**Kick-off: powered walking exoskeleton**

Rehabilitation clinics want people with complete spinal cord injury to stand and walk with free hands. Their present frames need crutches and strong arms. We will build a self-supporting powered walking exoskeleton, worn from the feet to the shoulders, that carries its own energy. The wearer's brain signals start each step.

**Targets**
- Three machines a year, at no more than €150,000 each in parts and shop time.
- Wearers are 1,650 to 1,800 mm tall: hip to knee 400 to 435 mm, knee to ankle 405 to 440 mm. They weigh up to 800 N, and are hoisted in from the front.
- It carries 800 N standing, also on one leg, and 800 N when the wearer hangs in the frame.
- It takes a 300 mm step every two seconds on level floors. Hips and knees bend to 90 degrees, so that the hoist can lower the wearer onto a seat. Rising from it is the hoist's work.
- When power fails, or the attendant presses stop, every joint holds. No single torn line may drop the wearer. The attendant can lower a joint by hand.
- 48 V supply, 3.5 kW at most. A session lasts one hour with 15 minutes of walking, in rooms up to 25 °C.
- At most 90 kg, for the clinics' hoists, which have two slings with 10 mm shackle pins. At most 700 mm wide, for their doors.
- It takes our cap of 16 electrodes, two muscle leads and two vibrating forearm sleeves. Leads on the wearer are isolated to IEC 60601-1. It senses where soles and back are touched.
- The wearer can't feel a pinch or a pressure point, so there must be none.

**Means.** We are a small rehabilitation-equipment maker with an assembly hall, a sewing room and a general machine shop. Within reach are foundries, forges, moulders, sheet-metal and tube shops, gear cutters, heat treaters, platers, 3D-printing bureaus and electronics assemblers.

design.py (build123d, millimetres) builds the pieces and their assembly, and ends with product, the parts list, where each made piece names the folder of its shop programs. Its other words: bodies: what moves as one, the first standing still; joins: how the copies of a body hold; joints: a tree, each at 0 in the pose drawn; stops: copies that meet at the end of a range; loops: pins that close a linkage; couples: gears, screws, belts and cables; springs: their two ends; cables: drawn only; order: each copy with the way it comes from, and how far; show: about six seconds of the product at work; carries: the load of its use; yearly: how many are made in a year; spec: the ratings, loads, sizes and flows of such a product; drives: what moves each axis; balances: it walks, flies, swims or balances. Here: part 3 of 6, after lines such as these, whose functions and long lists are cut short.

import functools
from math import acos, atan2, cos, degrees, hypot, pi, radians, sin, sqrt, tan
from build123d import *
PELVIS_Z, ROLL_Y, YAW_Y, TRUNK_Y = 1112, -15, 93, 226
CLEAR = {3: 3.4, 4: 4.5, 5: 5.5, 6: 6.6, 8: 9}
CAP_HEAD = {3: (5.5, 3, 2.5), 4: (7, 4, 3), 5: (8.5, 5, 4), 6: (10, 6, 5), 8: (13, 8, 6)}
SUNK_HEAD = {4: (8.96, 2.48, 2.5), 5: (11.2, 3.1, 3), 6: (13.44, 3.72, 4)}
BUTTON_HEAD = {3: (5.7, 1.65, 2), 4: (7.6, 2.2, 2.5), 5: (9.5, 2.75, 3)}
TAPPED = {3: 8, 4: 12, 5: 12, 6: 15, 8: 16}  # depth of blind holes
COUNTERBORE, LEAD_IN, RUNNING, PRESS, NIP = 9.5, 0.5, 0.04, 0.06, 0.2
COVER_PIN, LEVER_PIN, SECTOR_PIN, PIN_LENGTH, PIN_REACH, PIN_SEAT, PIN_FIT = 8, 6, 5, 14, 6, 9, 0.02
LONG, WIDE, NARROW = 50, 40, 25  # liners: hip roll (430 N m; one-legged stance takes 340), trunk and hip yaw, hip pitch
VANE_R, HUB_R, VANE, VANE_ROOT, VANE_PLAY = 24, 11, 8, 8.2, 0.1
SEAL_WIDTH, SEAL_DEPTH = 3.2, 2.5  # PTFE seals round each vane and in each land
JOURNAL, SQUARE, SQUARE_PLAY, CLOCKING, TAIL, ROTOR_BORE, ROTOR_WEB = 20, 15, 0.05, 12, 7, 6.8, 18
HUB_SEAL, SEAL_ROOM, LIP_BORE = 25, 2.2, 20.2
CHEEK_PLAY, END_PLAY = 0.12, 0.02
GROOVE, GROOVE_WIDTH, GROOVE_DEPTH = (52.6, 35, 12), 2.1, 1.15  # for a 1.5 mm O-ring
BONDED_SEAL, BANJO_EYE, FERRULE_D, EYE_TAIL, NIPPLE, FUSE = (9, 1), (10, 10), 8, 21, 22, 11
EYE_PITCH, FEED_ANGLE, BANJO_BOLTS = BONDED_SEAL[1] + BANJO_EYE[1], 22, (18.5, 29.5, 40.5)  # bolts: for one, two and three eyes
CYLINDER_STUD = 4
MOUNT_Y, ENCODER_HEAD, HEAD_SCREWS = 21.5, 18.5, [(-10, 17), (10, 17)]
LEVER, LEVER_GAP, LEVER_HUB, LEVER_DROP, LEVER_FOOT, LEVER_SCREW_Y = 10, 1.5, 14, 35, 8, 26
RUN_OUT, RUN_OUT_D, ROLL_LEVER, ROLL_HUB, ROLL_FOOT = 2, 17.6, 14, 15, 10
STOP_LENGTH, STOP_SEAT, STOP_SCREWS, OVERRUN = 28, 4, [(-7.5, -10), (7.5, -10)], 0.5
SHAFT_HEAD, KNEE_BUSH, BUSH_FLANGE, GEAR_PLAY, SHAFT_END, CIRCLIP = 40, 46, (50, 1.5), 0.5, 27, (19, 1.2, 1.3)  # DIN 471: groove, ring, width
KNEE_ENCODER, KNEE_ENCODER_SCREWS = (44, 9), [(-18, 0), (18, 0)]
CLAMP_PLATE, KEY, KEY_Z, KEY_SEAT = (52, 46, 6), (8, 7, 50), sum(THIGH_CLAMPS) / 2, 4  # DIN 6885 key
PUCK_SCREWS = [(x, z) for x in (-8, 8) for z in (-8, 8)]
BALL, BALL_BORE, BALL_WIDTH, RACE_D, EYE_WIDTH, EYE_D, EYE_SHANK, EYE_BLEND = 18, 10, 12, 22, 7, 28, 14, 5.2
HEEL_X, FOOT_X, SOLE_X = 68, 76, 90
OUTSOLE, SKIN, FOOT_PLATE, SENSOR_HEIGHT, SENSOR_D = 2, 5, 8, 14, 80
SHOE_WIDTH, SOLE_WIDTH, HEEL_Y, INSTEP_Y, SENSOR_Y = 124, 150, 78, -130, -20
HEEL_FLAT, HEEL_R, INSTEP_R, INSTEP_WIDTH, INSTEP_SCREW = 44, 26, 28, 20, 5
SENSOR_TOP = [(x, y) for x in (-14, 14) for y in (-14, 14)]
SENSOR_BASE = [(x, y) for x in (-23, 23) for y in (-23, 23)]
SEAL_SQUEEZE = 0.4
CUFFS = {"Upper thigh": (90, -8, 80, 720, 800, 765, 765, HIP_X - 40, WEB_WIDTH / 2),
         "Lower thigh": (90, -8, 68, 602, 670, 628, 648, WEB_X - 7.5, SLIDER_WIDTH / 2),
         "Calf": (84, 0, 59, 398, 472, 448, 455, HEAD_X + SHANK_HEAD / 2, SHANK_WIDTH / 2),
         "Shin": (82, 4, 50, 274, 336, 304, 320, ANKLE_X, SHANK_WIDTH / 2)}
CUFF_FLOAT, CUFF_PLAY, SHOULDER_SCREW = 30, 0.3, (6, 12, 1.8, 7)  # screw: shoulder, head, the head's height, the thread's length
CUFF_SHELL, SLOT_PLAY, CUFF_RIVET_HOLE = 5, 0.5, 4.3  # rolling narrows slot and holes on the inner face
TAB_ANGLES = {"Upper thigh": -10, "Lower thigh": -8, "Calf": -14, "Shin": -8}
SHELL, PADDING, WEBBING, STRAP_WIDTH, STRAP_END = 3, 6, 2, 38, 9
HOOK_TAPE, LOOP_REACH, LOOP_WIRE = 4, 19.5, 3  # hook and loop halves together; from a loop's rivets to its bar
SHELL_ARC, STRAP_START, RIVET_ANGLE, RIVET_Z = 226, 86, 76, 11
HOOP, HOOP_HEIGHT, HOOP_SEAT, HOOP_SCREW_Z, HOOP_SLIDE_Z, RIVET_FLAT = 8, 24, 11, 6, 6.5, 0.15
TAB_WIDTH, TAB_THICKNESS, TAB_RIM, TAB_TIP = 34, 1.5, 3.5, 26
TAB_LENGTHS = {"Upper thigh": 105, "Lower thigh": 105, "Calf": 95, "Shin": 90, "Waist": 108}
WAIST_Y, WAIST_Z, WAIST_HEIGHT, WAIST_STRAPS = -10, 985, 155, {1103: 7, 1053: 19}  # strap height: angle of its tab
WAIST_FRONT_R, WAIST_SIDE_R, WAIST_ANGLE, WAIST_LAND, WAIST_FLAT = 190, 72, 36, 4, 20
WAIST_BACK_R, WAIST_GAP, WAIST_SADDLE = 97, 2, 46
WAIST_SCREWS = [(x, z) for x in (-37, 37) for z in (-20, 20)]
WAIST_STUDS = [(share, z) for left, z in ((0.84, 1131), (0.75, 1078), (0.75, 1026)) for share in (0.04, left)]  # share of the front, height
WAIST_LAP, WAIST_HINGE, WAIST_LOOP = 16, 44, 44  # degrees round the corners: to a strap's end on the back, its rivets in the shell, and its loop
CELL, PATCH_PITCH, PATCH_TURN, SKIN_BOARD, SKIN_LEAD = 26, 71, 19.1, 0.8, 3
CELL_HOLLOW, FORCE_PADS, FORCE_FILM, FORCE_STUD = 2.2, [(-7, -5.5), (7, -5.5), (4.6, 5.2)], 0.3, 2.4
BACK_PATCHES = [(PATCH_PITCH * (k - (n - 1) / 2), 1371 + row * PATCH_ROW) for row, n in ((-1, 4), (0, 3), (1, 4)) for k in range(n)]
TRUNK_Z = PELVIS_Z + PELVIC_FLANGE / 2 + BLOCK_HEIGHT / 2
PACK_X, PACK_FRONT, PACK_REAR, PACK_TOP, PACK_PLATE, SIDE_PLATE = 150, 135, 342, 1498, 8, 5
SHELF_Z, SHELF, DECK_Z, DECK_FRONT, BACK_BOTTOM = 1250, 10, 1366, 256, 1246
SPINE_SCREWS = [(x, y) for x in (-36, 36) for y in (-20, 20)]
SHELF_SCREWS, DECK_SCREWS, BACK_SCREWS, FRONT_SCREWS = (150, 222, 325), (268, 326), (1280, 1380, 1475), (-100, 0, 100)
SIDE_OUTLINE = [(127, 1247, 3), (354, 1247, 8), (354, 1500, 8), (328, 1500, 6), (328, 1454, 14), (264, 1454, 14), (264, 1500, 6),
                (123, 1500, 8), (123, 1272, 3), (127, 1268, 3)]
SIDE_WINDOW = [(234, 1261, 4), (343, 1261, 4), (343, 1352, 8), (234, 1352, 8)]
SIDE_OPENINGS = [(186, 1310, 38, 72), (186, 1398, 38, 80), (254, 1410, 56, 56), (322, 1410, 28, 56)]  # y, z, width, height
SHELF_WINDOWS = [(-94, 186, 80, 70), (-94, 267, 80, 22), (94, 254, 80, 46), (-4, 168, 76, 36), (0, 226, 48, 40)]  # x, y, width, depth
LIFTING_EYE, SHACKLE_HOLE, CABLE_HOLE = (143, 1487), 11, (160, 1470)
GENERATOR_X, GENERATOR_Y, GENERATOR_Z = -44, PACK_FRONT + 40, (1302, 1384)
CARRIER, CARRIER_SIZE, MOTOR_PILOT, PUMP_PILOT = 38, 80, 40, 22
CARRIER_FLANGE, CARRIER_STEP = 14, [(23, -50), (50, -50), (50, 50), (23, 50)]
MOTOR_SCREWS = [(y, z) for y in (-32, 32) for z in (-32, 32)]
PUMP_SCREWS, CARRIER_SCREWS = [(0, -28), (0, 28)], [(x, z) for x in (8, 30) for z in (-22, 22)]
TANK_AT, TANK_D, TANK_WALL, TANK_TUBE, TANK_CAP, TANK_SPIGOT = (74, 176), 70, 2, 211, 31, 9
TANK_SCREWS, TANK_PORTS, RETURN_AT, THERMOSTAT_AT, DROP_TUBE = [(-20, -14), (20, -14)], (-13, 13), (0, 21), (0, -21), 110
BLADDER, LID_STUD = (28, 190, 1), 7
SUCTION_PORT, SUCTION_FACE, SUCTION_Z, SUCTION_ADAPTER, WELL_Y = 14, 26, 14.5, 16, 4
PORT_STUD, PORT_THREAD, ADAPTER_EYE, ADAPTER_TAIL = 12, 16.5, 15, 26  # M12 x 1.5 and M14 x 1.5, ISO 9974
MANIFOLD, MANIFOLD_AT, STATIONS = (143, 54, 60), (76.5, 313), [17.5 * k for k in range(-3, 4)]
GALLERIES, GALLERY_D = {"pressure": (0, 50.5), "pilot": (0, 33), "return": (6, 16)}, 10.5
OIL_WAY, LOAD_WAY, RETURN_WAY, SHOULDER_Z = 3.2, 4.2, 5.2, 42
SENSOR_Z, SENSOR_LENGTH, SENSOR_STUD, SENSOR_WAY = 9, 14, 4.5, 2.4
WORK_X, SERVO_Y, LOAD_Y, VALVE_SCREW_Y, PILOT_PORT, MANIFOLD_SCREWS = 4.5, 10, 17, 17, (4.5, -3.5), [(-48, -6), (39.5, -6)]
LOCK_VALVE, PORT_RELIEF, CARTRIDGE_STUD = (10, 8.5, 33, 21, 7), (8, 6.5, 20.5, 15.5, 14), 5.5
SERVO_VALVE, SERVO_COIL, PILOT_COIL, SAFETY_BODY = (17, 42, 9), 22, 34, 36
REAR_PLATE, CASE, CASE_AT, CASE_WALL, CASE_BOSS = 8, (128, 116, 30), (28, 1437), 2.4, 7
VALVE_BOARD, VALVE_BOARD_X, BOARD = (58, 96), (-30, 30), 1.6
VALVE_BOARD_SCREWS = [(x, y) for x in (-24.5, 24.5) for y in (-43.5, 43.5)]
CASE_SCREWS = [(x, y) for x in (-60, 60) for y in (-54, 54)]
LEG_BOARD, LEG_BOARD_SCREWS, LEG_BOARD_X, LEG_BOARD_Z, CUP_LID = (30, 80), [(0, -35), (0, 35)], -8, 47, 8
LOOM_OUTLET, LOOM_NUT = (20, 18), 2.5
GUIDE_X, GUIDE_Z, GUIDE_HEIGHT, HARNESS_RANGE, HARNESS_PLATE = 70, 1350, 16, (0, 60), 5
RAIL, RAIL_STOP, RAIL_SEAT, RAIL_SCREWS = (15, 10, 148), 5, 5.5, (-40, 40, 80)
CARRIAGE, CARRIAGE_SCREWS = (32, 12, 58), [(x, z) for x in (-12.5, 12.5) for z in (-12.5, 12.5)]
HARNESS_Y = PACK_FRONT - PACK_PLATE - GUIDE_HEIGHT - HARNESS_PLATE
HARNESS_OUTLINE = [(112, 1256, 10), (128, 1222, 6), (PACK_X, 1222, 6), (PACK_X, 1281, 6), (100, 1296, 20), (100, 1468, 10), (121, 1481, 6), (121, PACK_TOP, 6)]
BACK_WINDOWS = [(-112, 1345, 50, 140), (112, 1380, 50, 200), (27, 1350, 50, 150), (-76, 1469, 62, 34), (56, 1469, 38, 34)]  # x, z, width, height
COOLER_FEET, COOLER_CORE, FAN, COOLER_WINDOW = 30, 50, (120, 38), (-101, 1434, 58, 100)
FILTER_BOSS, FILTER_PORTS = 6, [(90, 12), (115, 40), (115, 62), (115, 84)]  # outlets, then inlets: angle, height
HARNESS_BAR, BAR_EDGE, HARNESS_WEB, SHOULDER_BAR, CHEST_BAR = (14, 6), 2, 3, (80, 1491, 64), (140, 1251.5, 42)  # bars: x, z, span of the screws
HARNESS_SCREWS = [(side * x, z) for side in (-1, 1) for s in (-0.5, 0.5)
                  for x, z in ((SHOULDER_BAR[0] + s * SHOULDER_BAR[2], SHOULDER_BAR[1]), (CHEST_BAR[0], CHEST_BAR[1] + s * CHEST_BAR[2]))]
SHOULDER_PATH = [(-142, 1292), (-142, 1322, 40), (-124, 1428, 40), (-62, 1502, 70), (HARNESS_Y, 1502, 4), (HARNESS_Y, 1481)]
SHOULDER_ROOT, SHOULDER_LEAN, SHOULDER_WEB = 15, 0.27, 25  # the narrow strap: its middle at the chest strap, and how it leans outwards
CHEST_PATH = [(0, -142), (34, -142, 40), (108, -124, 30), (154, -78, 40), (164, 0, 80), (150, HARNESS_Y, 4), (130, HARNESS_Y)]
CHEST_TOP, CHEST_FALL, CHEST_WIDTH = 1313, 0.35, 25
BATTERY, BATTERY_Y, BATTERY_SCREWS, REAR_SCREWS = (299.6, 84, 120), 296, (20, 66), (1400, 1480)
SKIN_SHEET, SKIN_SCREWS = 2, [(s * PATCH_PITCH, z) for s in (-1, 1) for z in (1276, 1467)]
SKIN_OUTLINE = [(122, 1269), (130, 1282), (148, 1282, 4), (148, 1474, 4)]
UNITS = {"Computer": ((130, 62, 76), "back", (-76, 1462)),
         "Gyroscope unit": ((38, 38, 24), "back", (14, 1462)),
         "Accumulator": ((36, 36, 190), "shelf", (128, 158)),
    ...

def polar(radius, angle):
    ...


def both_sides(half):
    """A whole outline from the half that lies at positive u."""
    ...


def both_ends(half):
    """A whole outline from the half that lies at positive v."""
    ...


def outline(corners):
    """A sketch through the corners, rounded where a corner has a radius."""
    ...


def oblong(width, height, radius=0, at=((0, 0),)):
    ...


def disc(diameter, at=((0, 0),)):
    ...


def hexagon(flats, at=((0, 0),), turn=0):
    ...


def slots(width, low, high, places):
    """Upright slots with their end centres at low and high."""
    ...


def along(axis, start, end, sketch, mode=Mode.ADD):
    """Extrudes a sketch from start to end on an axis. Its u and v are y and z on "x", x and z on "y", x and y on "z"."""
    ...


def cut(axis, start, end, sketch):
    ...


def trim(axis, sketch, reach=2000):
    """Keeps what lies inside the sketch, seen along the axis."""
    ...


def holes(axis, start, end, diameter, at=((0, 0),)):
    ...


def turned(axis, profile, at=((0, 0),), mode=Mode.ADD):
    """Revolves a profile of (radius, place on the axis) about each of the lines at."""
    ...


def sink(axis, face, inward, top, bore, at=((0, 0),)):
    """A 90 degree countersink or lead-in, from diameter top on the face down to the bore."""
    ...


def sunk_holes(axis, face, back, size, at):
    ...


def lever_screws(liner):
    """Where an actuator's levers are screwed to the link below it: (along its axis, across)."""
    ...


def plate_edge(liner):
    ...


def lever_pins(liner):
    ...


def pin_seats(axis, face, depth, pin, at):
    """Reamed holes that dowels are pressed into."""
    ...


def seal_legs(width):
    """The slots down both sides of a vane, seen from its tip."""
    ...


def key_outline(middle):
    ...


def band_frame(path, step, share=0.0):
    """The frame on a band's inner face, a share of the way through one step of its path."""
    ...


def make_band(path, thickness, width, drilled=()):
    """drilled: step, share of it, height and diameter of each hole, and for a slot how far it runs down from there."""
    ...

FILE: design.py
def cuff_slot(cuff, diameter):
    """The way of the hoop's two screws, whose shoulders or heads have that diameter."""
    _, _, _, bottom, top, _, hoop, *_ = CUFFS[cuff]
    return 0, 0.5, hoop + HOOP_SLIDE_Z - (bottom + top + SLOT_PLAY) / 2, diameter + SLOT_PLAY, 2 * HOOP_SLIDE_Z + CUFF_FLOAT - SLOT_PLAY


def cuff_shell(cuff):
    _, _, radius, bottom, top, strap, *_ = CUFFS[cuff]
    share = (SHELL_ARC / 2 - 180 + RIVET_ANGLE) / SHELL_ARC
    rivets = [(0, end, strap - (bottom + top) / 2 + z, CUFF_RIVET_HOLE) for end in (share, 1 - share) for z in (-RIVET_Z, RIVET_Z)]
    return [(radius - CUFF_SHELL, SHELL_ARC)], CUFF_SHELL, top - bottom, [*rivets, cuff_slot(cuff, SHOULDER_SCREW[0])]


def cuff_pad(cuff):
    """Stands 4 above the sliding screws, covers the rivets, and reaches beyond the shell's rims."""
    _, _, radius, bottom, top, *_ = CUFFS[cuff]
    return [(radius - CUFF_SHELL - PADDING, SHELL_ARC)], PADDING, top - bottom + 4, [cuff_slot(cuff, SHOULDER_SCREW[1] + 1)]


def doubled_back(path, tail):
    """A strap that goes round the bar of a loop, and comes back along the steps tail on its hook tape."""
    back = [(leg[0] + WEBBING + HOOK_TAPE, -leg[1]) if isinstance(leg, tuple) else leg for leg in tail]
    return [*path, WEBBING + 0.5, (HOOK_TAPE / 2, -180), WEBBING + 0.5, *back]


def strap_angles(cuff):
    """From the front of the limb: where the strap's tail ends, under the tip of its tab, and where it leaves the shell's circle for the loop."""
    radius = CUFFS[cuff][2]
    return (TAB_ANGLES[cuff] - degrees((TAB_LENGTHS[cuff] / 2 - 16) / tab_radius(cuff)),
            RIVET_ANGLE - degrees(atan2(LOOP_REACH, radius + WEBBING / 2) + atan2(WEBBING + 0.5, radius + HOOK_TAPE)))


def cuff_strap(cuff):
    """Riveted on the inner side only. It passes through the loop on the outer side and doubles back; its tab peels it open."""
    radius, (tip, turn) = CUFFS[cuff][2], strap_angles(cuff)
    rivets = [(0, (STRAP_START - RIVET_ANGLE) / (STRAP_START + turn), z, 4.2) for z in (-RIVET_Z, RIVET_Z)]
    return doubled_back([(radius, STRAP_START + turn)], [(radius, turn - tip)]), WEBBING, STRAP_WIDTH, rivets


def cuff_tape(cuff):
    tip, turn = strap_angles(cuff)
    return [(CUFFS[cuff][2] + WEBBING, turn - tip - 8)], HOOK_TAPE, STRAP_WIDTH


def waist_half(offset=0):
    side = (WAIST_SIDE_R + offset, 90 - WAIST_ANGLE)
    return [side, WAIST_LAND, (WAIST_FRONT_R + offset, 2 * WAIST_ANGLE), WAIST_LAND, side]


def waist_size():
    """Half the width and half the depth inside the waist shell."""
    crown = band_frame([WAIST_FLAT / 2, *waist_half()], 3, 0.5).position
    return crown.Y, crown.X


def waist_front(offset=0):
    flat = WAIST_FLAT / 2 - WAIST_GAP
    return [flat, *waist_half(offset), flat]


def waist_rear(offset=0):
    width, depth = waist_size()
    flat, corner = depth - WAIST_BACK_R - WAIST_GAP, (WAIST_BACK_R + offset, 90)
    return [flat, corner, 2 * (width - WAIST_BACK_R), corner, flat]


def waist_rivets(step, share):
    return [(step, share, z - WAIST_Z - WAIST_HEIGHT / 2 + dz, 4.2) for z in WAIST_STRAPS for dz in (-RIVET_Z, RIVET_Z)]


def waist_shell():
    """The front half, from the wearer's right. It hangs on the two straps and swings aside on them, so that the wearer comes in from the front."""
    studs = [(3, share, z - WAIST_Z - WAIST_HEIGHT / 2, 4.2) for share, z in WAIST_STUDS]
    return waist_front(), SHELL, WAIST_HEIGHT, waist_rivets(1, WAIST_HINGE / (90 - WAIST_ANGLE)) + studs


def waist_back():
    """The rear half, from the wearer's left. It bears a wearer who slumps; its screws lie to both sides of the spine."""
    path, share = waist_rear(), WAIST_LAP / 2 / 90
    screws = [(2, 0.5 + x / path[2], PELVIS_Z - WAIST_Z - WAIST_HEIGHT / 2 + z, CLEAR[5]) for x, z in WAIST_SCREWS]
    return path, SHELL, WAIST_HEIGHT, waist_rivets(1, share) + waist_rivets(3, 1 - share) + screws


def waist_pad(half):
    """Covers all rivet and screw heads, and stands beyond the rims."""
    return half(-PADDING), PADDING, WAIST_HEIGHT + 4, []


def waist_crossing():
    """From a strap's end on the rear half, across the opening."""
    return [(WAIST_BACK_R + SHELL, WAIST_LAP), waist_rear()[0] + WAIST_GAP + WAIST_FLAT / 2]


def waist_strap():
    """From the rear half at the right, round the front, through the loop at the left and back."""
    corner, land, front, *_ = waist_half(SHELL)
    last = (corner[0], corner[1] - WAIST_LOOP - degrees(atan2(WEBBING + 0.5, corner[0] + HOOK_TAPE)))
    rivets = [(*place, z, 4.2) for place in ((0, 0.5), (2, WAIST_HINGE / corner[1])) for z in (-RIVET_Z, RIVET_Z)]
    return doubled_back([*waist_crossing(), corner, land, front, land, last], [last, land, (front[0], WAIST_ANGLE - 3)]), WEBBING, STRAP_WIDTH, rivets


def waist_tape():
    return [(WAIST_FRONT_R + SHELL + WEBBING, WAIST_ANGLE - 3)], HOOK_TAPE, STRAP_WIDTH


def loop_frame(length, width=STRAP_WIDTH):
    """The two sides and the bar of a steel loop: the bar stands on the origin, and the sides run along x."""
    half = width / 2 + 1
    with BuildPart() as frame:
        along("z", -half - LOOP_WIRE, half + LOOP_WIRE, disc(LOOP_WIRE))
        along("y", -WEBBING / 2, WEBBING / 2, oblong(length, LOOP_WIRE, 0, both_ends([(length / 2, half + LOOP_WIRE / 2)])))
    return frame.part


def make_strap_loop(width=STRAP_WIDTH, hole=RIVET_Z):
    """A loop on a riveting plate, about the middle of its two holes."""
    frame = Pos(-LOOP_REACH, -WEBBING / 2) * loop_frame(LOOP_REACH, width)
    with BuildPart() as loop:
        along("y", RIVET_FLAT - WEBBING, 0, oblong(14, width + 2 + 2 * LOOP_WIRE, 3))
        add(frame)
        holes("y", -WEBBING, 0, 4.2, both_ends([(0, hole)]))
    return loop.part


def make_waist_loop():
    """A loop on a webbing chape, which reaches across the opening."""
    radius, length = WAIST_SIDE_R + SHELL, 14
    path = [*waist_crossing(), (radius, WAIST_LOOP)]
    bar = (band_frame(path, 2, 1) * Pos(0, -WEBBING - HOOK_TAPE / 2)).position
    path[2] = (radius, WAIST_LOOP - degrees(length / radius))
    root = (band_frame(path, 2, 0.97) * Pos(0, -WEBBING)).position
    chape = make_band(path, WEBBING, STRAP_WIDTH, [(0, 0.5, z, 4.2) for z in (-RIVET_Z, RIVET_Z)])
    halves = [Plane(a, b - a, Z) * loop_frame(0.7 * length) for a, b in ((bar, root), (root, bar))]
    with BuildPart() as loop:
        add([chape, *halves])
    return loop.part


def instep_strap():
    """From the inner edge of the shoe plate, over the shoe ahead of its laces, through the loop on the outer edge and back."""
    leg, corner, top = STRAP_END + LOOP_REACH + WEBBING + 0.5, (INSTEP_R, 90), SHOE_WIDTH - 2 * INSTEP_R - (WEBBING + HOOK_TAPE) / 2
    screws = [(0, STRAP_END / leg, z, CLEAR[4]) for z in (-INSTEP_SCREW, INSTEP_SCREW)]
    return doubled_back([leg, corner, top, corner], [corner, top, (INSTEP_R, 45)]), WEBBING, INSTEP_WIDTH, screws


def instep_tape():
    return [instep_strap()[0][2], (INSTEP_R + WEBBING, 45)], HOOK_TAPE, INSTEP_WIDTH


def heel_cup():
    """Sits inboard of the shoe plate's middle, on two of its three holes."""
    screws = [(1, 0.5 + 2 * k * (FOOT_X - HEEL_X) / HEEL_FLAT, -20, CLEAR[4]) for k in (-1, 0, 1)]
    return [(HEEL_R, 70), HEEL_FLAT, (HEEL_R, 70)], SHELL, 56, screws


def tab_radius(strap):
    return (WAIST_FRONT_R + SHELL if strap == "Waist" else CUFFS[strap][2]) + 2 * WEBBING + HOOK_TAPE


def tab_face(strap):
    """A pull tab as seen square on: a frame with a round tip at -u."""
    radius = tab_radius(strap)
    half, edge = radius * sin(TAB_LENGTHS[strap] / 2 / radius), TAB_WIDTH / 2
    frame = outline(both_ends([(-half, edge - 10, 7), (16 - half, edge, 18), (half, edge, 2)]))
    window = outline(both_ends([(TAB_TIP - half, edge - TAB_RIM, 1), (half - TAB_RIM, edge - TAB_RIM, 1)]))
    return frame - window - slots(4, -8, 8, [TAB_TIP - half - 6])


def make_pull_tab(strap):
    """Curved about z, with its middle at -y."""
    radius = tab_radius(strap)
    wall = Face.extrude(Edge.make_circle(radius, Plane.XY.offset(-TAB_WIDTH), 190, 350), (0, 0, 2 * TAB_WIDTH))
    inner = (wall & extrude(Plane.XZ * tab_face(strap), 2 * radius, dir=(0, -1, 0))).faces()[0]
    with BuildPart() as tab:
        thicken(inner, TAB_THICKNESS, normal_override=(0, -1, 0))
    return tab.part


def make_cuff_hoop(cuff):
    """About the limb's centre; its arm is screwed to the back of the link."""
    x, y, radius, *_, seat_x, seat_y = CUFFS[cuff]
    u, v = seat_x - x, seat_y - y
    with BuildPart() as hoop:
        along("z", -HOOP_HEIGHT / 2, HOOP_HEIGHT / 2, disc(2 * (radius + HOOP)))
        trim("z", outline([(150, v), (150, 150), (-150, 150), polar(150, 150), (0, 0), (0, v)]))
        arm = [(0, v), (u + 7, v, 2), (u + 7, v + HOOP_SEAT, 2), (u - 9, v + HOOP_SEAT, 5.5), polar(radius + HOOP, 62)]
        along("z", -HOOP_HEIGHT / 2, HOOP_HEIGHT / 2, outline(arm))
        holes("z", -HOOP_HEIGHT / 2, HOOP_HEIGHT / 2, 2 * (radius + CUFF_PLAY))
        holes("y", 0, radius + HOOP, 4, [(0, s * HOOP_SLIDE_Z) for s in (-1, 1)])
        cut("z", -HOOP_HEIGHT / 2, HOOP_HEIGHT / 2, oblong(24, 2 * (radius + CUFF_PLAY), 8.2))  # a flat for the screws' shoulders
        holes("y", v, v + 2 * HOOP_SEAT, CLEAR[5], [(u, s * HOOP_SCREW_Z) for s in (-1, 1)])
    return hoop.part


def cell_centres():
    return [(0, 0), *[polar(CELL, 60 * k - PATCH_TURN) for k in range(6)]]


def patch_outline():
    """The rim of seven cells."""
    corners, reach = [], CELL / sqrt(3)
    for k in range(6):
        angle = 60 * k - PATCH_TURN
        corners += [(*tuple(Vector(polar(CELL, angle)) + Vector(polar(reach, angle + a)))[:2], 1) for a in (-30, 30)]
        corners.append((*polar(2 * reach, angle + 30), 1))
    return corners


def make_skin_board():
    with BuildPart() as board:
        along("z", 0, SKIN_BOARD, outline(patch_outline()))
        holes("z", 0, SKIN_BOARD, SKIN_LEAD)
    return board.part


def make_skin_cover():
    """Bonded with a peelable adhesive. Clear elastomer with a hollow over each cell's parts, a stud that bears on each force sensor,
    and channels for the ribbons to its neighbours."""
    with BuildPart() as cover:
        along("z", 0, SKIN - SKIN_BOARD, outline(patch_outline()))
        cut("z", 0, CELL_HOLLOW, hexagon(CELL - 3, cell_centres(), 30 - PATCH_TURN))
        for angle in (0, 60, 120):
            cut("z", 0, 1.2, Rot(0, 0, angle) * oblong(2 * PATCH_PITCH, 4))
        along("z", FORCE_FILM, CELL_HOLLOW, disc(FORCE_STUD, [(x + u, y + v) for x, y in cell_centres() for u, v in FORCE_PADS]))
    return cover.part


# ======== Backpack

def unit_screws(name):
    """A boxed unit's two tapped holes, on its carrying plate."""
    (width, *_), _, (u, v) = UNITS[name]
    return [(u + s * round(width / 3), v) for s in (-1, 1)]


def unit_holes(plate):
    return [spot for name, unit in UNITS.items() if unit[1] in plate.split() for spot in unit_screws(name)]


def make_spine():
    height = SHELF_Z - TRUNK_Z - LEVER_DROP
    with BuildPart() as spine:
        along("z", 0, height, oblong(2 * plate_edge(WIDE), 64, 5))
        cut("y", -32, 32, oblong(58, height - 22, 11, [(0, height / 2)]))
        cut("x", -50, 50, oblong(34, height - 38, 9, [(0, height / 2 - 2)]))
        holes("z", 0, TAPPED[5], 5, lever_screws(WIDE) + [(x, -y) for x, y in STOP_SCREWS])
        pin_seats("z", 0, PIN_SEAT, LEVER_PIN, lever_pins(WIDE))
        holes("z", height, height - TAPPED[6], 6, SPINE_SCREWS)
    return spine.part


def under_manifolds(spots):
    """Places on the shelf. The right manifold is the left one turned half round."""
    return [(s * (MANIFOLD_AT[0] + x), MANIFOLD_AT[1] + s * y) for s in (-1, 1) for x, y in spots]


def work_ports(stations):
    return [(x - WORK_X, s * LOAD_Y) for x in stations for s in (-1, 1)]


def shelf_screws():
    """The screws that come up into manifolds and reservoir."""
    return under_manifolds(MANIFOLD_SCREWS) + [(TANK_AT[0] + x, TANK_AT[1] + y) for x, y in TANK_SCREWS]


def make_shelf():
    with BuildPart() as shelf:
        along("z", 0, SHELF, outline(both_sides([(PACK_X, PACK_FRONT), (PACK_X, PACK_REAR)])))
        for x, y, width, depth in SHELF_WINDOWS:
            cut("z", 0, SHELF, oblong(width, depth, 10, [(x, y)]))
        holes("z", 0, SHELF, 12.5, under_manifolds([*work_ports(STATIONS), PILOT_PORT]))
        sunk_holes("z", SHELF, 0, 6, [(x, TRUNK_Y + y) for x, y in SPINE_SCREWS])
        holes("z", 0, SHELF, CLEAR[5], shelf_screws())
        holes("z", 0, SHELF, CLEAR[4], unit_holes("shelf"))
        holes("y", PACK_FRONT, PACK_FRONT + TAPPED[4], 4, [(x, SHELF / 2) for x in FRONT_SCREWS])
        for side in (-1, 1):
            holes("x", side * PACK_X, side * (PACK_X - TAPPED[4]), 4, [(y, SHELF / 2) for y in SHELF_SCREWS])
    return shelf.part


def carrier_screws():
    return [(GENERATOR_X + x, level + z) for level in GENERATOR_Z for x, z in CARRIER_SCREWS]


def make_back_plate():
    front = PACK_FRONT - PACK_PLATE
    with BuildPart() as plate:
        along("y", front, PACK_FRONT, outline(both_sides([(PACK_X, BACK_BOTTOM, 6), (PACK_X, PACK_TOP, 6)])))
        sunk_holes("y", front, PACK_FRONT, 4, unit_holes("back") + [(x, SHELF_Z + SHELF / 2) for x in FRONT_SCREWS])
        sunk_holes("y", front, PACK_FRONT, 5, carrier_screws())
        holes("y", front, PACK_FRONT, 3, both_sides([(GUIDE_X, GUIDE_Z + z) for z in RAIL_SCREWS]))
        for x, z, width, height in BACK_WINDOWS:
            cut("y", front, PACK_FRONT, oblong(width, height, 12, [(x, z)]))
        for side in (-1, 1):
            holes("x", side * PACK_X, side * (PACK_X - TAPPED[4]), 4, [(front + PACK_PLATE / 2, z) for z in BACK_SCREWS])
    return plate.part


def side_screws():
    return ([(y, SHELF_Z + SHELF / 2) for y in SHELF_SCREWS] + [(PACK_FRONT - PACK_PLATE / 2, z) for z in BACK_SCREWS]
            + [(y, DECK_Z + PACK_PLATE / 2) for y in DECK_SCREWS] + [(PACK_REAR + REAR_PLATE / 2, z) for z in REAR_SCREWS])


def battery_screws():
    return [(BATTERY_Y, DECK_Z + PACK_PLATE + z) for z in BATTERY_SCREWS]


def carriage_screws():
    return both_sides([(GUIDE_X + x, GUIDE_Z + z) for x, z in CARRIAGE_SCREWS])


def make_harness_frame():
    back = HARNESS_Y + HARNESS_PLATE
    with BuildPart() as frame:
        along("y", HARNESS_Y, back, outline(both_sides(HARNESS_OUTLINE)))
        cut("y", HARNESS_Y, back, oblong(100, 90, 14, [(0, 1316), (0, 1426)]))
        holes("y", HARNESS_Y, back, CLEAR[3], carriage_screws())
        holes("y", HARNESS_Y, HARNESS_Y + 2.5, 6.6, carriage_screws())
        holes("y", HARNESS_Y, back, 5, HARNESS_SCREWS)
        holes("y", HARNESS_Y, back, 4, SKIN_SCREWS)
    return frame.part


def make_harness_bar(span):
    """Along x, on its spacers at z = 0. A stumble pulls 450 N at a shoulder bar, and bends it with 60 MPa."""
    width, thickness = HARNESS_BAR
    with BuildPart() as bar:
        along("x", -(span + width) / 2, (span + width) / 2, oblong(width, thickness, BAR_EDGE, [(0, thickness / 2)]))
        holes("z", 0, thickness, CLEAR[5], both_sides([(span / 2, 0)]))
    return bar.part


def make_skin_carrier():
    """Comes off with the back's skin on it, and uncovers the screws of the harness frame."""
    with BuildPart() as sheet:
        along("y", HARNESS_Y - SKIN_SHEET, HARNESS_Y, outline(both_sides(SKIN_OUTLINE)) - disc(CLEAR[4], SKIN_SCREWS) - disc(CLEAR[6], BACK_PATCHES[-2:-1]))
    return sheet.part


def make_side_plate():
    with BuildPart() as plate:
        along("x", 0, SIDE_PLATE, outline(SIDE_OUTLINE) - outline(SIDE_WINDOW))
        for y, z, width, height in SIDE_OPENINGS:
            cut("x", 0, SIDE_PLATE, oblong(width, height, 8, [(y, z)]))
        holes("x", 0, SIDE_PLATE, SHACKLE_HOLE, [LIFTING_EYE])
        holes("x", 0, SIDE_PLATE, 18, [CABLE_HOLE])
        holes("x", 0, SIDE_PLATE, CLEAR[5], battery_screws())
        holes("x", 0, SIDE_PLATE, CLEAR[4], side_screws() + unit_holes("left right"))
    return plate.part


def make_battery_deck():
    with BuildPart() as deck:
        along("z", 0, PACK_PLATE, outline(both_sides([(PACK_X, DECK_FRONT), (PACK_X, PACK_REAR)])))
        cut("z", 0, PACK_PLATE, oblong(120, 56, 12, both_sides([(70, BATTERY_Y)])))
        holes("y", PACK_REAR, PACK_REAR - TAPPED[4], 4, [(x, PACK_PLATE / 2) for x in FRONT_SCREWS])
        for side in (-1, 1):
            holes("x", side * PACK_X, side * (PACK_X - TAPPED[4]), 4, [(y, PACK_PLATE / 2) for y in DECK_SCREWS])
    return deck.part


def board_screws():
    """On the valve case."""
    return [(middle + x, y) for middle in VALVE_BOARD_X for x, y in VALVE_BOARD_SCREWS]


def make_rear_plate():
    with BuildPart() as plate:
        along("y", PACK_REAR, PACK_REAR + REAR_PLATE, outline(both_sides([(PACK_X, DECK_Z - 4, 4), (PACK_X, PACK_TOP, 10)])))
        holes("y", PACK_REAR, PACK_REAR + REAR_PLATE, CLEAR[4], unit_holes("rear") + [(x, DECK_Z + PACK_PLATE / 2) for x in FRONT_SCREWS])
        holes("y", PACK_REAR, PACK_REAR + REAR_PLATE, 3, [(CASE_AT[0] + x, CASE_AT[1] + z) for x, z in board_screws()])
        cut("y", PACK_REAR, PACK_REAR + REAR_PLATE, oblong(116, 68, 12, [CASE_AT]) + oblong(*COOLER_WINDOW[2:], 12, [COOLER_WINDOW[:2]]))
        for side in (-1, 1):
            holes("x", side * PACK_X, side * (PACK_X - TAPPED[4]), 4, [(PACK_REAR + REAR_PLATE / 2, z) for z in REAR_SCREWS])
    return plate.part


def make_pump_carrier():
    """Centres motor and pump on each other, round their coupling."""
    with BuildPart() as carrier:
        along("x", 0, CARRIER, oblong(CARRIER_SIZE, CARRIER_SIZE, 6))
        cut("x", CARRIER_FLANGE, CARRIER, outline(CARRIER_STEP))
        cut("x", 0, CARRIER, oblong(34, 30, 8.5, both_sides([(CARRIER_SIZE / 2 + 2, 0)])))
        holes("x", 0, CARRIER - 7, MOTOR_PILOT)
        holes("x", 0, CARRIER, PUMP_PILOT)
        sink("x", 0, 1, MOTOR_PILOT + 2 * LEAD_IN, MOTOR_PILOT)
        sink("x", CARRIER, -1, PUMP_PILOT + 2 * LEAD_IN, PUMP_PILOT)
        holes("x", 0, TAPPED[5], 5, MOTOR_SCREWS)
        holes("x", CARRIER, CARRIER - TAPPED[5], 5, PUMP_SCREWS)
        holes("y", -CARRIER_SIZE / 2, TAPPED[5] - CARRIER_SIZE / 2, 5, CARRIER_SCREWS)
    return carrier.part


def make_manifold():
    """Pressure, pilot and return galleries run its length. At each station oil goes from the servo valve down to a holding valve on each side,
    and through it to a drilling that ends in a work port underneath. A relief to the return gallery and a sensor sit on that drilling.
    The holding valves' noses face the pilot gallery: its pressure keeps them open."""
    length, depth, height = MANIFOLD
    work, supply = ([x + s * WORK_X for x in STATIONS] for s in (-1, 1))
    ports = [*work_ports(STATIONS), PILOT_PORT]
    with BuildPart() as manifold:
        along("z", 0, height, oblong(length, depth, 2))
        holes("x", -length / 2, length / 2, GALLERY_D, GALLERIES.values())
        for side in (-1, 1):
            face = side * depth / 2
            cut("y", face, side * SERVO_VALVE[1] / 2, oblong(2 * length, height, 0, [(0, SHOULDER_Z + height / 2)]))
            holes("x", side * length / 2, side * (length / 2 - PORT_THREAD), 12, GALLERIES.values())  # M12 x 1.5 ports, ISO 9974
            for size, bore, z, *_ in (LOCK_VALVE, PORT_RELIEF):
                holes("y", face, 0, bore, [(x, z) for x in work])
                holes("y", face, face - side * (CARTRIDGE_STUD + 3), size, [(x, z) for x in work])
            holes("y", face, face - side * (SENSOR_STUD + 2.5), 5, [(x, SENSOR_Z) for x in work])
            holes("y", face, side * LOAD_Y, SENSOR_WAY, [(x, SENSOR_Z) for x in work])
            holes("z", height, LOCK_VALVE[2], OIL_WAY, [(x, side * SERVO_Y) for x in work])
        holes("z", height, GALLERIES["pressure"][1], OIL_WAY, [(x, 0) for x in supply])
        holes("z", height, GALLERIES["return"][1] + 3, RETURN_WAY, [(x, SERVO_Y) for x in supply])
        holes("z", 0, LOCK_VALVE[2] - 1, LOAD_WAY, ports)
        holes("z", 0, SENSOR_Z - 1, 5, ports)
        holes("z", height, height - TAPPED[3] - 2, 3, [(x, s * VALVE_SCREW_Y) for x in STATIONS for s in (-1, 1)])
        holes("z", 0, TAPPED[5] + 1, 5, MANIFOLD_SCREWS)
    return manifold.part


def tank_end_profile(height):
    spigot = TANK_D / 2 - TANK_WALL - 0.1
    return [(0, height + TANK_SPIGOT), (spigot - 1, height + TANK_SPIGOT), (spigot, height + TANK_SPIGOT - 1), (spigot, height),
            (TANK_D / 2, height), (TANK_D / 2, 0), (0, 0)]


def make_reservoir_base():
    with BuildPart() as base:
        turned("z", tank_end_profile(TANK_CAP))
        cut("z", 0, TANK_CAP - 2, oblong(TANK_D, 20, 0, [(0, SUCTION_FACE + 10)]))  # room for a socket on each adapter's hexagon
        holes("z", TANK_CAP + TANK_SPIGOT, 5, 16, [(x, WELL_Y) for x in TANK_PORTS])
        holes("y", SUCTION_FACE, WELL_Y, SUCTION_PORT, [(x, SUCTION_Z) for x in TANK_PORTS])  # one for each pump: M14 x 1.5, ISO 9974
        holes("z", 0, TAPPED[5] + 1, 5, TANK_SCREWS)
    return base.part


def make_reservoir_tube():
    with BuildPart() as tube:
        along("z", 0, TANK_TUBE, disc(TANK_D) - disc(TANK_D - 2 * TANK_WALL))
    return tube.part


def make_reservoir_lid():
    with BuildPart() as lid:
        turned("z", tank_end_profile(6))
        holes("z", 0, 6 + TANK_SPIGOT, 12, [(0, 0), RETURN_AT, THERMOSTAT_AT])
    return lid.part


def make_valve_case():
    width, height, depth = CASE
    with BuildPart() as case:
        along("z", 0, depth, oblong(width, height, 4))
        cut("z", CASE_WALL, depth, oblong(width - 2 * CASE_WALL, height - 2 * CASE_WALL, 2))
        along("z", 0, depth, oblong(7.8, 7.8, 3.8, CASE_SCREWS))
        along("z", 0, CASE_BOSS, disc(7.5, board_screws()))
        holes("z", 0, CASE_BOSS, CLEAR[3], board_screws())
        holes("z", depth, depth - 10, 2.3, CASE_SCREWS)
        cut("y", -height, height, oblong(36, 40, 4, [(x, depth) for x in VALVE_BOARD_X]))  # cable ways and air
    return case.part


def make_valve_case_lid():
    with BuildPart() as lid:
        along("z", 0, 2, oblong(*CASE[:2], 4))
        holes("z", 0, 2, CLEAR[3], CASE_SCREWS)
        cut("z", 0, 2, slots(3, -30, 30, range(-40, 41, 10)))
    return lid.part


def make_board(size, screws):
    with BuildPart() as board:
        along("z", 0, BOARD, oblong(*size))
        holes("z", 0, BOARD, 3.2, screws)
    return board.part


# ======== Bought parts

def shank_profile(size, length, top=0):
    tip = min(0.12 * size, 0.6)
    return [(size / 2, top), (size / 2, tip - length), (size / 2 - tip, -length), (0, -length)]


def make_cap_screw(size, length):
    across, high, key = CAP_HEAD[size]
    with BuildPart() as screw:
        turned("z", [(0, high), (0.45 * across, high), (across / 2, 0.9 * high), (across / 2, 0), *shank_profile(size, length)])
        cut("z", 0.45 * high, high, hexagon(key))
    return screw.part


def make_sunk_screw(size, length):
    across, high, key = SUNK_HEAD[size]
    with BuildPart() as screw:
        turned("z", [(0, 0), (across / 2, 0), *shank_profile(size, length, -high)])
        cut("z", -0.7 * high, 0, hexagon(key))
    return screw.part


def make_button_screw(size, length):
    across, high, key = BUTTON_HEAD[size]
    with BuildPart() as screw:
        turned("z", [(0, high), (0.22 * across, high), (0.45 * across, 0.4 * high), (across / 2, 0), *shank_profile(size, length)])
        cut("z", 0.4 * high, high, hexagon(key))
    return screw.part


def make_flange_screw():
    with BuildPart() as screw:
        turned("z", [(0, 4.4), (3.4, 4.4), (6.5, 1.5), (8.9, 1.5), (8.9, 0), *shank_profile(8, 12)])
        cut("z", 1.5, 4.4, hexagon(5))
    return screw.part


def make_tapping_screw():
    with BuildPart() as screw:
        turned("z", [(0, 2.4), (1.8, 2.4), (2.75, 1.4), (2.75, 0), (1.45, 0), (1.45, -7.2), (0.3, -9.5), (0, -9.5)])
        cut("z", 1.1, 2.4, oblong(3, 0.7) + oblong(0.7, 3))
    return screw.part


def make_dowel(diameter, length):
    r, tip = diameter / 2, diameter / 10
    with BuildPart() as dowel:
        turned("z", [(0, 0), (r - tip, 0), (r, tip), (r, length - tip), (r - tip, length), (0, length)])
    return dowel.part


def make_key():
    with BuildPart() as key:
        along("x", 0, KEY[1], key_outline(0))
    return key.part


def make_rivet(grip):
    head = [(0, 2.4), (1.2, 2.2), (2.7, 1.3), (3.5, 0), (2, 0)]
    with BuildPart() as rivet:
        turned("z", head + [(r, -grip - z) for r, z in reversed(head)])
    return rivet.part


def make_shoulder_screw():
    """Its shoulder seats on the hoop at z = 0; the shell slides on it, under the flat head."""
    (shoulder, head, high, length), under = SHOULDER_SCREW, CUFF_SHELL + 2 * CUFF_PLAY + NIP
    with BuildPart() as screw:
        turned("z", [(0, under + high), (head / 2, under + high, 0.8), (head / 2, under), (shoulder / 2, under), (shoulder / 2, 0), *shank_profile(4, length)])
        cut("z", under - 0.5, under + high, hexagon(3))
    return screw.part


def make_circlip():
    with BuildPart() as clip:
        along("z", 0, CIRCLIP[1], disc(CIRCLIP[0] + 5.2) - disc(CIRCLIP[0]))
        cut("z", 0, CIRCLIP[1], oblong(JOURNAL, 3, 0, [(JOURNAL / 2, 0)]))
    return clip.part


def make_ring(bore, outside, length):
    """Bushes, washers and shims; without a bore, a magnet."""
    with BuildPart() as ring:
        turned("z", [(bore / 2, 0), (outside / 2, 0), (outside / 2, length), (bore / 2, length)])
    return ring.part

def make_cylinder_seal(groove, sliding):
    """A glide ring or rod seal, in one with the rubber cord behind it, which the groove's floor squeezes"""
    floor, _, width = groove
    way = 1 if floor > sliding else -1
    face, back, root = sliding / 2, sliding / 2 + way * 0.45 * width, floor / 2 + way * SEAL_SQUEEZE
    half = [(face, 0.05 * width), (back, 0.05 * width), (back, 0.15 * width), (root, 0.15 * width, 0.3 * width)]
    with BuildPart() as seal:
        turned("z", half + [(r, width - z, *radius) for r, z, *radius in reversed(half)])
    return seal.part


def make_hub_seal():
    """Its rubber back presses it on the journal and on the hub's end face, and it lies under the ends of the vane and land seals:
    the sealing line round each chamber is unbroken. It goes over the rotor's square on a fitting cone. Drawn as fitted"""
    journal, hub = (JOURNAL - RUNNING) / 2, HUB_R - VANE_PLAY
    with BuildPart() as seal:
        turned("z", [(journal, -CHEEK_PLAY), (hub, -CHEEK_PLAY), (hub, 0), (HUB_SEAL / 2, 0), (HUB_SEAL / 2, SEAL_ROOM), (journal, SEAL_ROOM)])
    return seal.part


def make_o_ring(bore, cord):
    with BuildPart() as ring:
        Torus((bore + cord) / 2, cord / 2)
    return ring.part


def make_face_seal():
    """An O-ring 48 x 1.5 as it lies in an end plate's groove."""
    path = oblong(*GROOVE).wire()
    cord = Plane(path @ 0, z_dir=path % 0) * disc(1.5)
    with BuildPart() as seal:
        sweep(cord, path)
    return seal.part


def make_vane_seal(width):
    """Vane and land seals are drawn as fitted, in one with the rubber cord behind them, which is squeezed by a fifth"""
    with BuildPart() as seal:
        along("y", VANE_R - SEAL_DEPTH, VANE_R, oblong(width, SEAL_WIDTH))
        along("y", HUB_R - VANE_PLAY, VANE_R, seal_legs(width))
        along("x", -width / 2, width / 2, disc(2 * VANE_R - RUNNING), Mode.INTERSECT)
    return seal.part


def make_land_seal(width):
    with BuildPart() as seal:
        along("z", HUB_R - VANE_PLAY, HUB_R + SEAL_DEPTH, oblong(width, SEAL_WIDTH))
    return seal.part


def make_banjo_eye(fuse=0):
    """On its bonded seal, with the crimped ferrule along x; a hose-burst valve lies between the two. Its inside is left out"""
    (seal, under), (across, high) = BONDED_SEAL, BANJO_EYE
    tail = [(0, 3), (2.5, 3), (2.5, 7), *[(4.5, 7), (4.5, 7 + fuse)] * bool(fuse), (FERRULE_D / 2, 8 + fuse), (FERRULE_D / 2, EYE_TAIL + fuse), (0, EYE_TAIL + fuse)]
    with BuildPart() as eye:
        turned("z", [(0, 0), (seal / 2, 0), (seal / 2, under), (across / 2, under), (across / 2, EYE_PITCH), (0, EYE_PITCH)])
        turned("x", tail, [(0, under + high / 2)])
        holes("z", 0, EYE_PITCH, 5.1)
    return eye.part


def make_banjo_tee():
    """An eye with two ferrules, one to each side of x."""
    eye = make_banjo_eye()
    with BuildPart() as tee:
        for side in (-1, 1):
            add(Rot(0, 0, side * FEED_ANGLE) * eye)
    return tee.part


def make_banjo_bolt(length):
    """With the bonded seal under its head."""
    seal, under = BONDED_SEAL
    with BuildPart() as bolt:
        turned("z", [(0, under + 4), (3.6, under + 4), (4.2, under + 3.4), (4.2, under), (seal / 2, under), (seal / 2, 0), *shank_profile(5, length)])
        cut("z", under + 1.5, under + 4, hexagon(4))
        holes("z", -length, -4, 2.2)
    return bolt.part


def make_burst_valve():
    """A banjo elbow for a cylinder's port. Its bolt is captive, and turns in the eye."""
    with BuildPart() as elbow:
        add(make_banjo_eye(FUSE))
        add(Pos(0, 0, EYE_PITCH) * make_banjo_bolt(EYE_PITCH + CYLINDER_STUD))
    return elbow.part


def make_nipple(height, bore=2.4, stud=5):
    """An M5 stud on a bonded seal, with a hexagon of 8: a hose's nipple and ferrule or, without a bore, a sensor or plug."""
    seal, under = BONDED_SEAL
    with BuildPart() as fitting:
        turned("z", [(0, under), (seal / 2, under), (seal / 2, 0), *shank_profile(5, stud)])
        along("z", under, under + 4, hexagon(8))
        along("z", under, height, disc(FERRULE_D - NIP))
        if bore:
            holes("z", -5, height, bore)
    return fitting.part


def make_cartridge(size, bore, _, reach, height):
    """A screw-in valve; a tall one ends in a knob. Its seals and ports are left out"""
    head = [(0, height), (size / 2 + 1, height), (size / 2 + 1.5, height - LEAD_IN)]
    if height > 10:
        head += [(size / 2 + 1.5, height - 5), (2.5, height - 5), (2.5, height - 7), (size / 2 + 1.5, height - 7)]
    with BuildPart() as valve:
        turned("z", [*head, (size / 2 + 1.5, 0), *shank_profile(size, CARTRIDGE_STUD)])
        along("z", -reach, 0, disc(bore - RUNNING))
        cut("z", height - 3, height, hexagon(size / 2))
    return valve.part


def make_screw_cap():
    across, high, _ = CAP_HEAD[5]
    with BuildPart() as cap:
        turned("z", [(across / 2 - 0.02, 0), (5.5, 0), (5.5, high + 3, 2.5), (0, high + 3), (0, high), (across / 2 - 0.02, high)])
    return cap.part


def make_port_fitting(height, bore=0):
    """A plug, or the reservoir's breather."""
    with BuildPart() as fitting:
        turned("z", [(0, height), (7, height), (8.5, min(height - 1, 6)), (8.5, 0), *shank_profile(12, PORT_STUD)])
        cut("z", height - 3, height, hexagon(6))
        if bore:
            holes("z", -PORT_STUD, height, bore)
    return fitting.part


def stud_end(size, flats):
    """An ISO 9974 stud under its sealing collar and hexagon."""
    turned("z", [(0, 2), ((flats - NIP) / 2, 2), ((flats - NIP) / 2, 0), *shank_profile(size, PORT_STUD)])
    along("z", 2, 8, hexagon(flats))


def make_suction_adapter():
    with BuildPart() as fitting:
        stud_end(SUCTION_PORT, 19)
        along("z", 0, SUCTION_ADAPTER, disc(SUCTION_PORT))
        holes("z", -PORT_STUD, SUCTION_ADAPTER, 8)
    return fitting.part


def make_thermostat():
    """Its probe ends under the oil."""
    with BuildPart() as sensor:
        stud_end(12, 17)
        along("z", 0, NIPPLE, disc(14))
        along("z", -DROP_TUBE, 0, disc(6))
    return sensor.part


def make_hose_banjo(drop=0):
    """M12 x 1.5, with the ferrule along x. On the reservoir its drop tube ends under the oil, far from the suction wells."""
    low, high = ADAPTER_EYE - 7, ADAPTER_EYE + 7
    with BuildPart() as fitting:
        turned("z", [(0, high), (10, high), (10, low), (8.5, low), (8.5, 0), *shank_profile(12, PORT_STUD)])
        along("z", high, high + 6, hexagon(17))
        along("x", 0, ADAPTER_TAIL, disc(13, [(0, ADAPTER_EYE)]))
        if drop:
            along("z", -drop, 0, disc(9))
        holes("z", -PORT_STUD - drop, ADAPTER_EYE, 7)
    return fitting.part


def make_loom_connector():
    """The socket's pigtails are plugged to the leg board on the bench. All of a leg's leads end in the one elbow plug, which pulls off by hand."""
    with BuildPart() as connector:
        turned("z", [(0, 26), (6.5, 26), (7.6, 25), (7.6, 3), (10, 2), (10, 0), *shank_profile(16, CUP_LID + LOOM_NUT)])
        along("y", 0, LOOM_OUTLET[0], disc(13, [(0, LOOM_OUTLET[1])]))
    return connector.part


def make_guide_rail():
    """Lies on y = 0, with its carriage about z = 0."""
    (width, height, length), (low, high) = RAIL, (end + s * CARRIAGE[2] / 2 for s, end in zip((-1, 1), HARNESS_RANGE))
    screws, top = [(0, z) for z in RAIL_SCREWS], high + RAIL_STOP
    with BuildPart() as rail:
        along("z", top - length, top, oblong(width, height, 0, [(0, -height / 2)]))
        cut("z", top - length, top, oblong(3, 2.4, 0, both_sides([(width / 2, -7)])))
        for end, way in ((low, -1), (high, 1)):
            along("z", end, end + way * RAIL_STOP, oblong(width, height + 4, 0, [(0, -height / 2 - 2)]))
        holes("y", 0, -height, CLEAR[3], screws)
        holes("y", -RAIL_SEAT, -height, 6, screws)
    return rail.part


def make_guide_carriage():
    width, height, length = CARRIAGE
    with BuildPart() as carriage:
        along("z", -length / 2, length / 2, oblong(width, height, 0, [(0, height / 2 - GUIDE_HEIGHT)]))
        cut("z", -length / 2, length / 2, oblong(RAIL[0] + RUNNING, 2 * RAIL[1] + RUNNING))
        along("z", -length / 2, length / 2, oblong(3 - RUNNING, 2.4 - RUNNING, 0, both_sides([(RAIL[0] / 2, -7)])))
        holes("y", -GUIDE_HEIGHT, 4.5 - GUIDE_HEIGHT, 3, CARRIAGE_SCREWS)
    return carriage.part


def make_nut(size, flats, height):
    with BuildPart() as nut:
        along("z", 0, height, hexagon(flats, turn=30) - disc(size))
    return nut.part


def make_grommet():
    with BuildPart() as grommet:
        turned("z", [(6, -2), (10.5, -2, 0.8), (10.5, 0), (9, 0), (9, SIDE_PLATE), (10.5, SIDE_PLATE), (10.5, SIDE_PLATE + 2, 0.8), (6, SIDE_PLATE + 2)])
    return grommet.part


def make_edge_strip():
    """Lines a side plate's window, where hoses and 48 V leads pass."""
    window = outline(SIDE_WINDOW)
    opening, lip = offset(window, -1), offset(window, 1.5)
    with BuildPart() as strip:
        along("x", -1, SIDE_PLATE + 1, lip - opening)
        cut("x", 0, SIDE_PLATE, lip - window)
    return strip.part


def make_encoder_ring(diameter, length):
    with BuildPart() as ring:
        along("x", 0, length, disc(diameter) - oblong(SQUARE, SQUARE))
    return ring.part


def make_encoder_head(length, ears):
    """ears: its length under the screws' heads."""
    with BuildPart() as head:
        for width, end in ((28, ears), (13, length)):
            along("x", 0, end, oblong(width, 9, 1.5, [(0, 16)]) - disc(2 * ROLL_HUB + 0.8))
        holes("x", 0, ears, CLEAR[3], HEAD_SCREWS)
    return head.part


def make_roll_encoder():
    with BuildPart() as encoder:
        along("y", 0, 7, oblong(23, 23, 3))
        holes("y", 0, 3, 8)
        holes("y", 0, 7, CLEAR[3], PUCK_SCREWS)
    return encoder.part


def make_knee_encoder():
    """A cup over the shaft's end, which reads the magnet on it."""
    across, high = KNEE_ENCODER
    with BuildPart() as encoder:
        turned("x", [(14.5, 0), (across / 2, 0), (across / 2, high, 1), (0, high), (0, high - 1.4), (14.5, high - 1.4)])
        holes("x", 0, high, CLEAR[3], KNEE_ENCODER_SCREWS)
        cut("x", high - 3, high, oblong(12, 6.2, 3, [(1.16 * y, z) for y, z in KNEE_ENCODER_SCREWS]))
    return encoder.part


def make_breather():
    fitting = make_port_fitting(24, 2)
    with BuildPart() as breather:
        add(fitting)
        holes("z", -PORT_STUD, -LID_STUD, 2 * PORT_STUD)
    return breather.part


def make_bladder():
    """Hangs under the reservoir's lid by a hollow stud, and is open to the breather."""
    across, length, wall = BLADDER
    with BuildPart() as bladder:
        turned("z", [(2, LID_STUD), (6, LID_STUD), (6, 0), (across / 2, 0, 5), (across / 2, -length, 12), (0, -length),
                     (0, wall - length), (across / 2 - wall, wall - length, 11), (across / 2 - wall, -3, 4), (2, -3)])
    return bladder.part


def make_rod_end_race():
    with BuildPart() as race:
        along("x", -EYE_WIDTH / 2, EYE_WIDTH / 2, disc(RACE_D))
        Sphere(BALL / 2 + 0.02, rotation=(0, 90, 0), mode=Mode.SUBTRACT)
    return race.part


def make_rod_end_ball():
    with BuildPart() as ball:
        Sphere(BALL / 2, rotation=(0, 90, 0))
        along("x", -BALL_WIDTH / 2, BALL_WIDTH / 2, disc(2 * BALL), Mode.INTERSECT)
        holes("x", -BALL_WIDTH / 2, BALL_WIDTH / 2, BALL_BORE)
        for side in (-1, 1):
            sink("x", side * BALL_WIDTH / 2, -side, BALL_BORE + 0.6, BALL_BORE)
    return ball.part


def make_force_sensor():
    with BuildPart() as sensor:
        turned("z", [(0, 0), (SENSOR_D / 2, 0), (SENSOR_D / 2, SENSOR_HEIGHT - 2), (27, SENSOR_HEIGHT - 2), (27, SENSOR_HEIGHT), (0, SENSOR_HEIGHT)])
        holes("z", 0, 10, 6, SENSOR_BASE)
        holes("z", SENSOR_HEIGHT, SENSOR_HEIGHT - 10, 6, SENSOR_TOP)
    return sensor.part


def flatted(diameter):
    """A shaft with a driving flat."""
    return disc(diameter) - oblong(diameter, 2, 0, [(0, diameter / 2)])


def make_motor():
    with BuildPart() as motor:
        along("x", -8, 0, oblong(78, 78, 6))
        turned("x", [(0, -100), (34, -100), (38, -96), (38, -8), (MOTOR_PILOT / 2 - 0.02, -8), (MOTOR_PILOT / 2 - 0.02, 2.5), (0, 2.5)])
        holes("x", -90, 2.5, 10.1)
        holes("x", -8, 0, CLEAR[5], MOTOR_SCREWS)
    return motor.part


def make_motor_shaft():
    with BuildPart() as shaft:
        along("x", -89.9, 4, disc(10))
        along("x", 4, 16, flatted(10))
    return shaft.part


def make_coupling():
    with BuildPart() as coupling:
        along("x", 4, 30, disc(25) - flatted(10))
    return coupling.part


def make_pump():
    with BuildPart() as pump:
        along("x", 0, 8, oblong(40, 68, 10))
        along("x", 8, 44, oblong(42, 44, 5))
        along("x", -4, 0, disc(PUMP_PILOT - RUNNING))
        holes("x", -4, 36, 10.1)
        holes("x", 0, 8, CLEAR[5], PUMP_SCREWS)
        along("y", 21, 27, disc(16, [(26, -10), (26, 10)]))
        along("y", -21, -33, hexagon(14, [(26, 0)]))  # relief valve
    return pump.part


def make_pump_shaft():
    with BuildPart() as shaft:
        along("x", -8, 35.9, disc(10))
        along("x", -20, -8, flatted(10))
    return shaft.part


def make_valve(coil):
    with BuildPart() as valve:
        along("z", 0, SERVO_VALVE[2], oblong(*SERVO_VALVE[:2], 1.5))
        along("z", SERVO_VALVE[2], SERVO_VALVE[2] + coil, oblong(16, 26, 6))
        holes("z", 0, SERVO_VALVE[2], CLEAR[3], [(0, s * VALVE_SCREW_Y) for s in (-1, 1)])
    return valve.part


def make_unit(name):
    """A boxed unit that stands on z = 0, with two M4 holes in its base."""
    width, depth, height = UNITS[name][0]
    with BuildPart() as unit:
        along("z", 0, height, disc(width) if name in ("Accumulator", "Oil filter") else oblong(width, depth, 5))
        chamfer(unit.edges().group_by(Axis.Z)[-1], 2)
        if name in ("Computer", "Motor controller"):
            cut("z", height - 8, height, oblong(4, depth, 0, [(x, 0) for x in range(-28, 29, 8)]))
        if name == "Relief valve":  # the dump valve's coil and the relief's cap stand on the block
            cut("z", SAFETY_BODY, height, oblong(width + 2, depth + 2) - disc(27, [(-11, 0)]) - hexagon(17, [(15, 0)], 30))
        if name == "Oil cooler":
            fans = both_ends([(0, FAN[0] / 2 + 1)])
            cut("z", height - FAN[1], height, oblong(width + 2, depth + 2) - oblong(FAN[0] - 1, FAN[0] - 1, 6, fans))
            for fan in fans:
                cut("z", height - 4, height, Pos(fan) * (disc(FAN[0] - 8) - disc(44) - oblong(FAN[0], 4) - oblong(4, FAN[0])))
            cut("z", 0, COOLER_FEET, oblong(width + 2, depth + 2) - oblong(10, 56, 2, both_sides([(round(width / 3), 0)])))  # the air leaves between the feet
        if name in ("EEG amplifier", "Feedback driver"):  # sockets for electrode cap and muscle leads, or for the two sleeves
            along("y", depth / 2, depth / 2 + 6, disc(14, [(4, 9), (21, 9)]) - disc(10, [(4, 9), (21, 9)]))
        if name == "Oil filter":
            for angle, z in FILTER_PORTS:
                with Locations(Rot(0, 0, angle) * Location((width / 2, 0, z), (0, 90, 0))):
                    Cylinder(6.5, 2 * FILTER_BOSS)
        holes("z", 0, 10, 4, [(s * round(width / 3), 0) for s in (-1, 1)])
    return unit.part


def make_battery():
    """Stands on the deck between the side plates; four screws from outside free it, and it lifts out."""
    width, depth, height = BATTERY
    with BuildPart() as battery:
        along("z", 0, height, oblong(width, depth, 5))
        chamfer(battery.edges().group_by(Axis.Z)[-1], 2)
        for side in (-1, 1):
            holes("x", side * width / 2, side * (width / 2 - 10), 5, [(0, z) for z in BATTERY_SCREWS])
    return battery.part


def make_stop_button(diameter):
    with BuildPart() as button:
        turned("z", [(0, 0), (diameter / 4, 0), (diameter / 4, 9), (diameter / 2, 11), (diameter / 2, 18, 4), (0, 21)])
    return button.part


def webbing(path, side):
    """The edge view of a strap whose outer face follows a path of corners; it lies to the left (side 1) or the right of it."""
    points, inner = [Vector(*corner[:2]) for corner in path], []
    for k, (point, corner) in enumerate(zip(points, path)):
        legs = [(b - a).normalized() for a, b in zip(points[max(k - 1, 0):k + 1], points[max(k, 1):k + 2])]
        before, after = (Vector(-leg.Y, leg.X) * side for leg in (legs[0], legs[-1]))
        spot = point + (before + after) * (HARNESS_WEB / (1 + before.dot(after)))
        inner.append((spot.X, spot.Y, *[radius - HARNESS_WEB for radius in corner[2:]]))
    return outline(path + inner[::-1])


def shoulder_x(z):
    return SHOULDER_ROOT + SHOULDER_LEAN * (z - SHOULDER_PATH[0][1])


def on_shoulder(z):
    """A place in the middle of the left shoulder strap: x runs up along it, and z points away from the wearer."""
    (y0, z0, _), (y1, z1, _) = SHOULDER_PATH[1:3]
    slope = (y1 - y0) / (z1 - z0)
    return Plane((shoulder_x(z), y0 + slope * (z - z0), z), (SHOULDER_LEAN, slope, 1), (0, -1, slope)).location * Pos(0, 0, -HARNESS_WEB / 2)


def on_chest(leg, share):
    """The same on a leg of the chest strap's path, with x running outwards."""
    start, end = (Vector(x, y, CHEST_TOP - CHEST_WIDTH / 2 - CHEST_FALL * x) for x, y, _ in CHEST_PATH[leg:leg + 2])
    way = end - start
    return Plane(start + way * share, way, (way.Y, -way.X, 0)).location * Pos(0, 0, -HARNESS_WEB / 2)
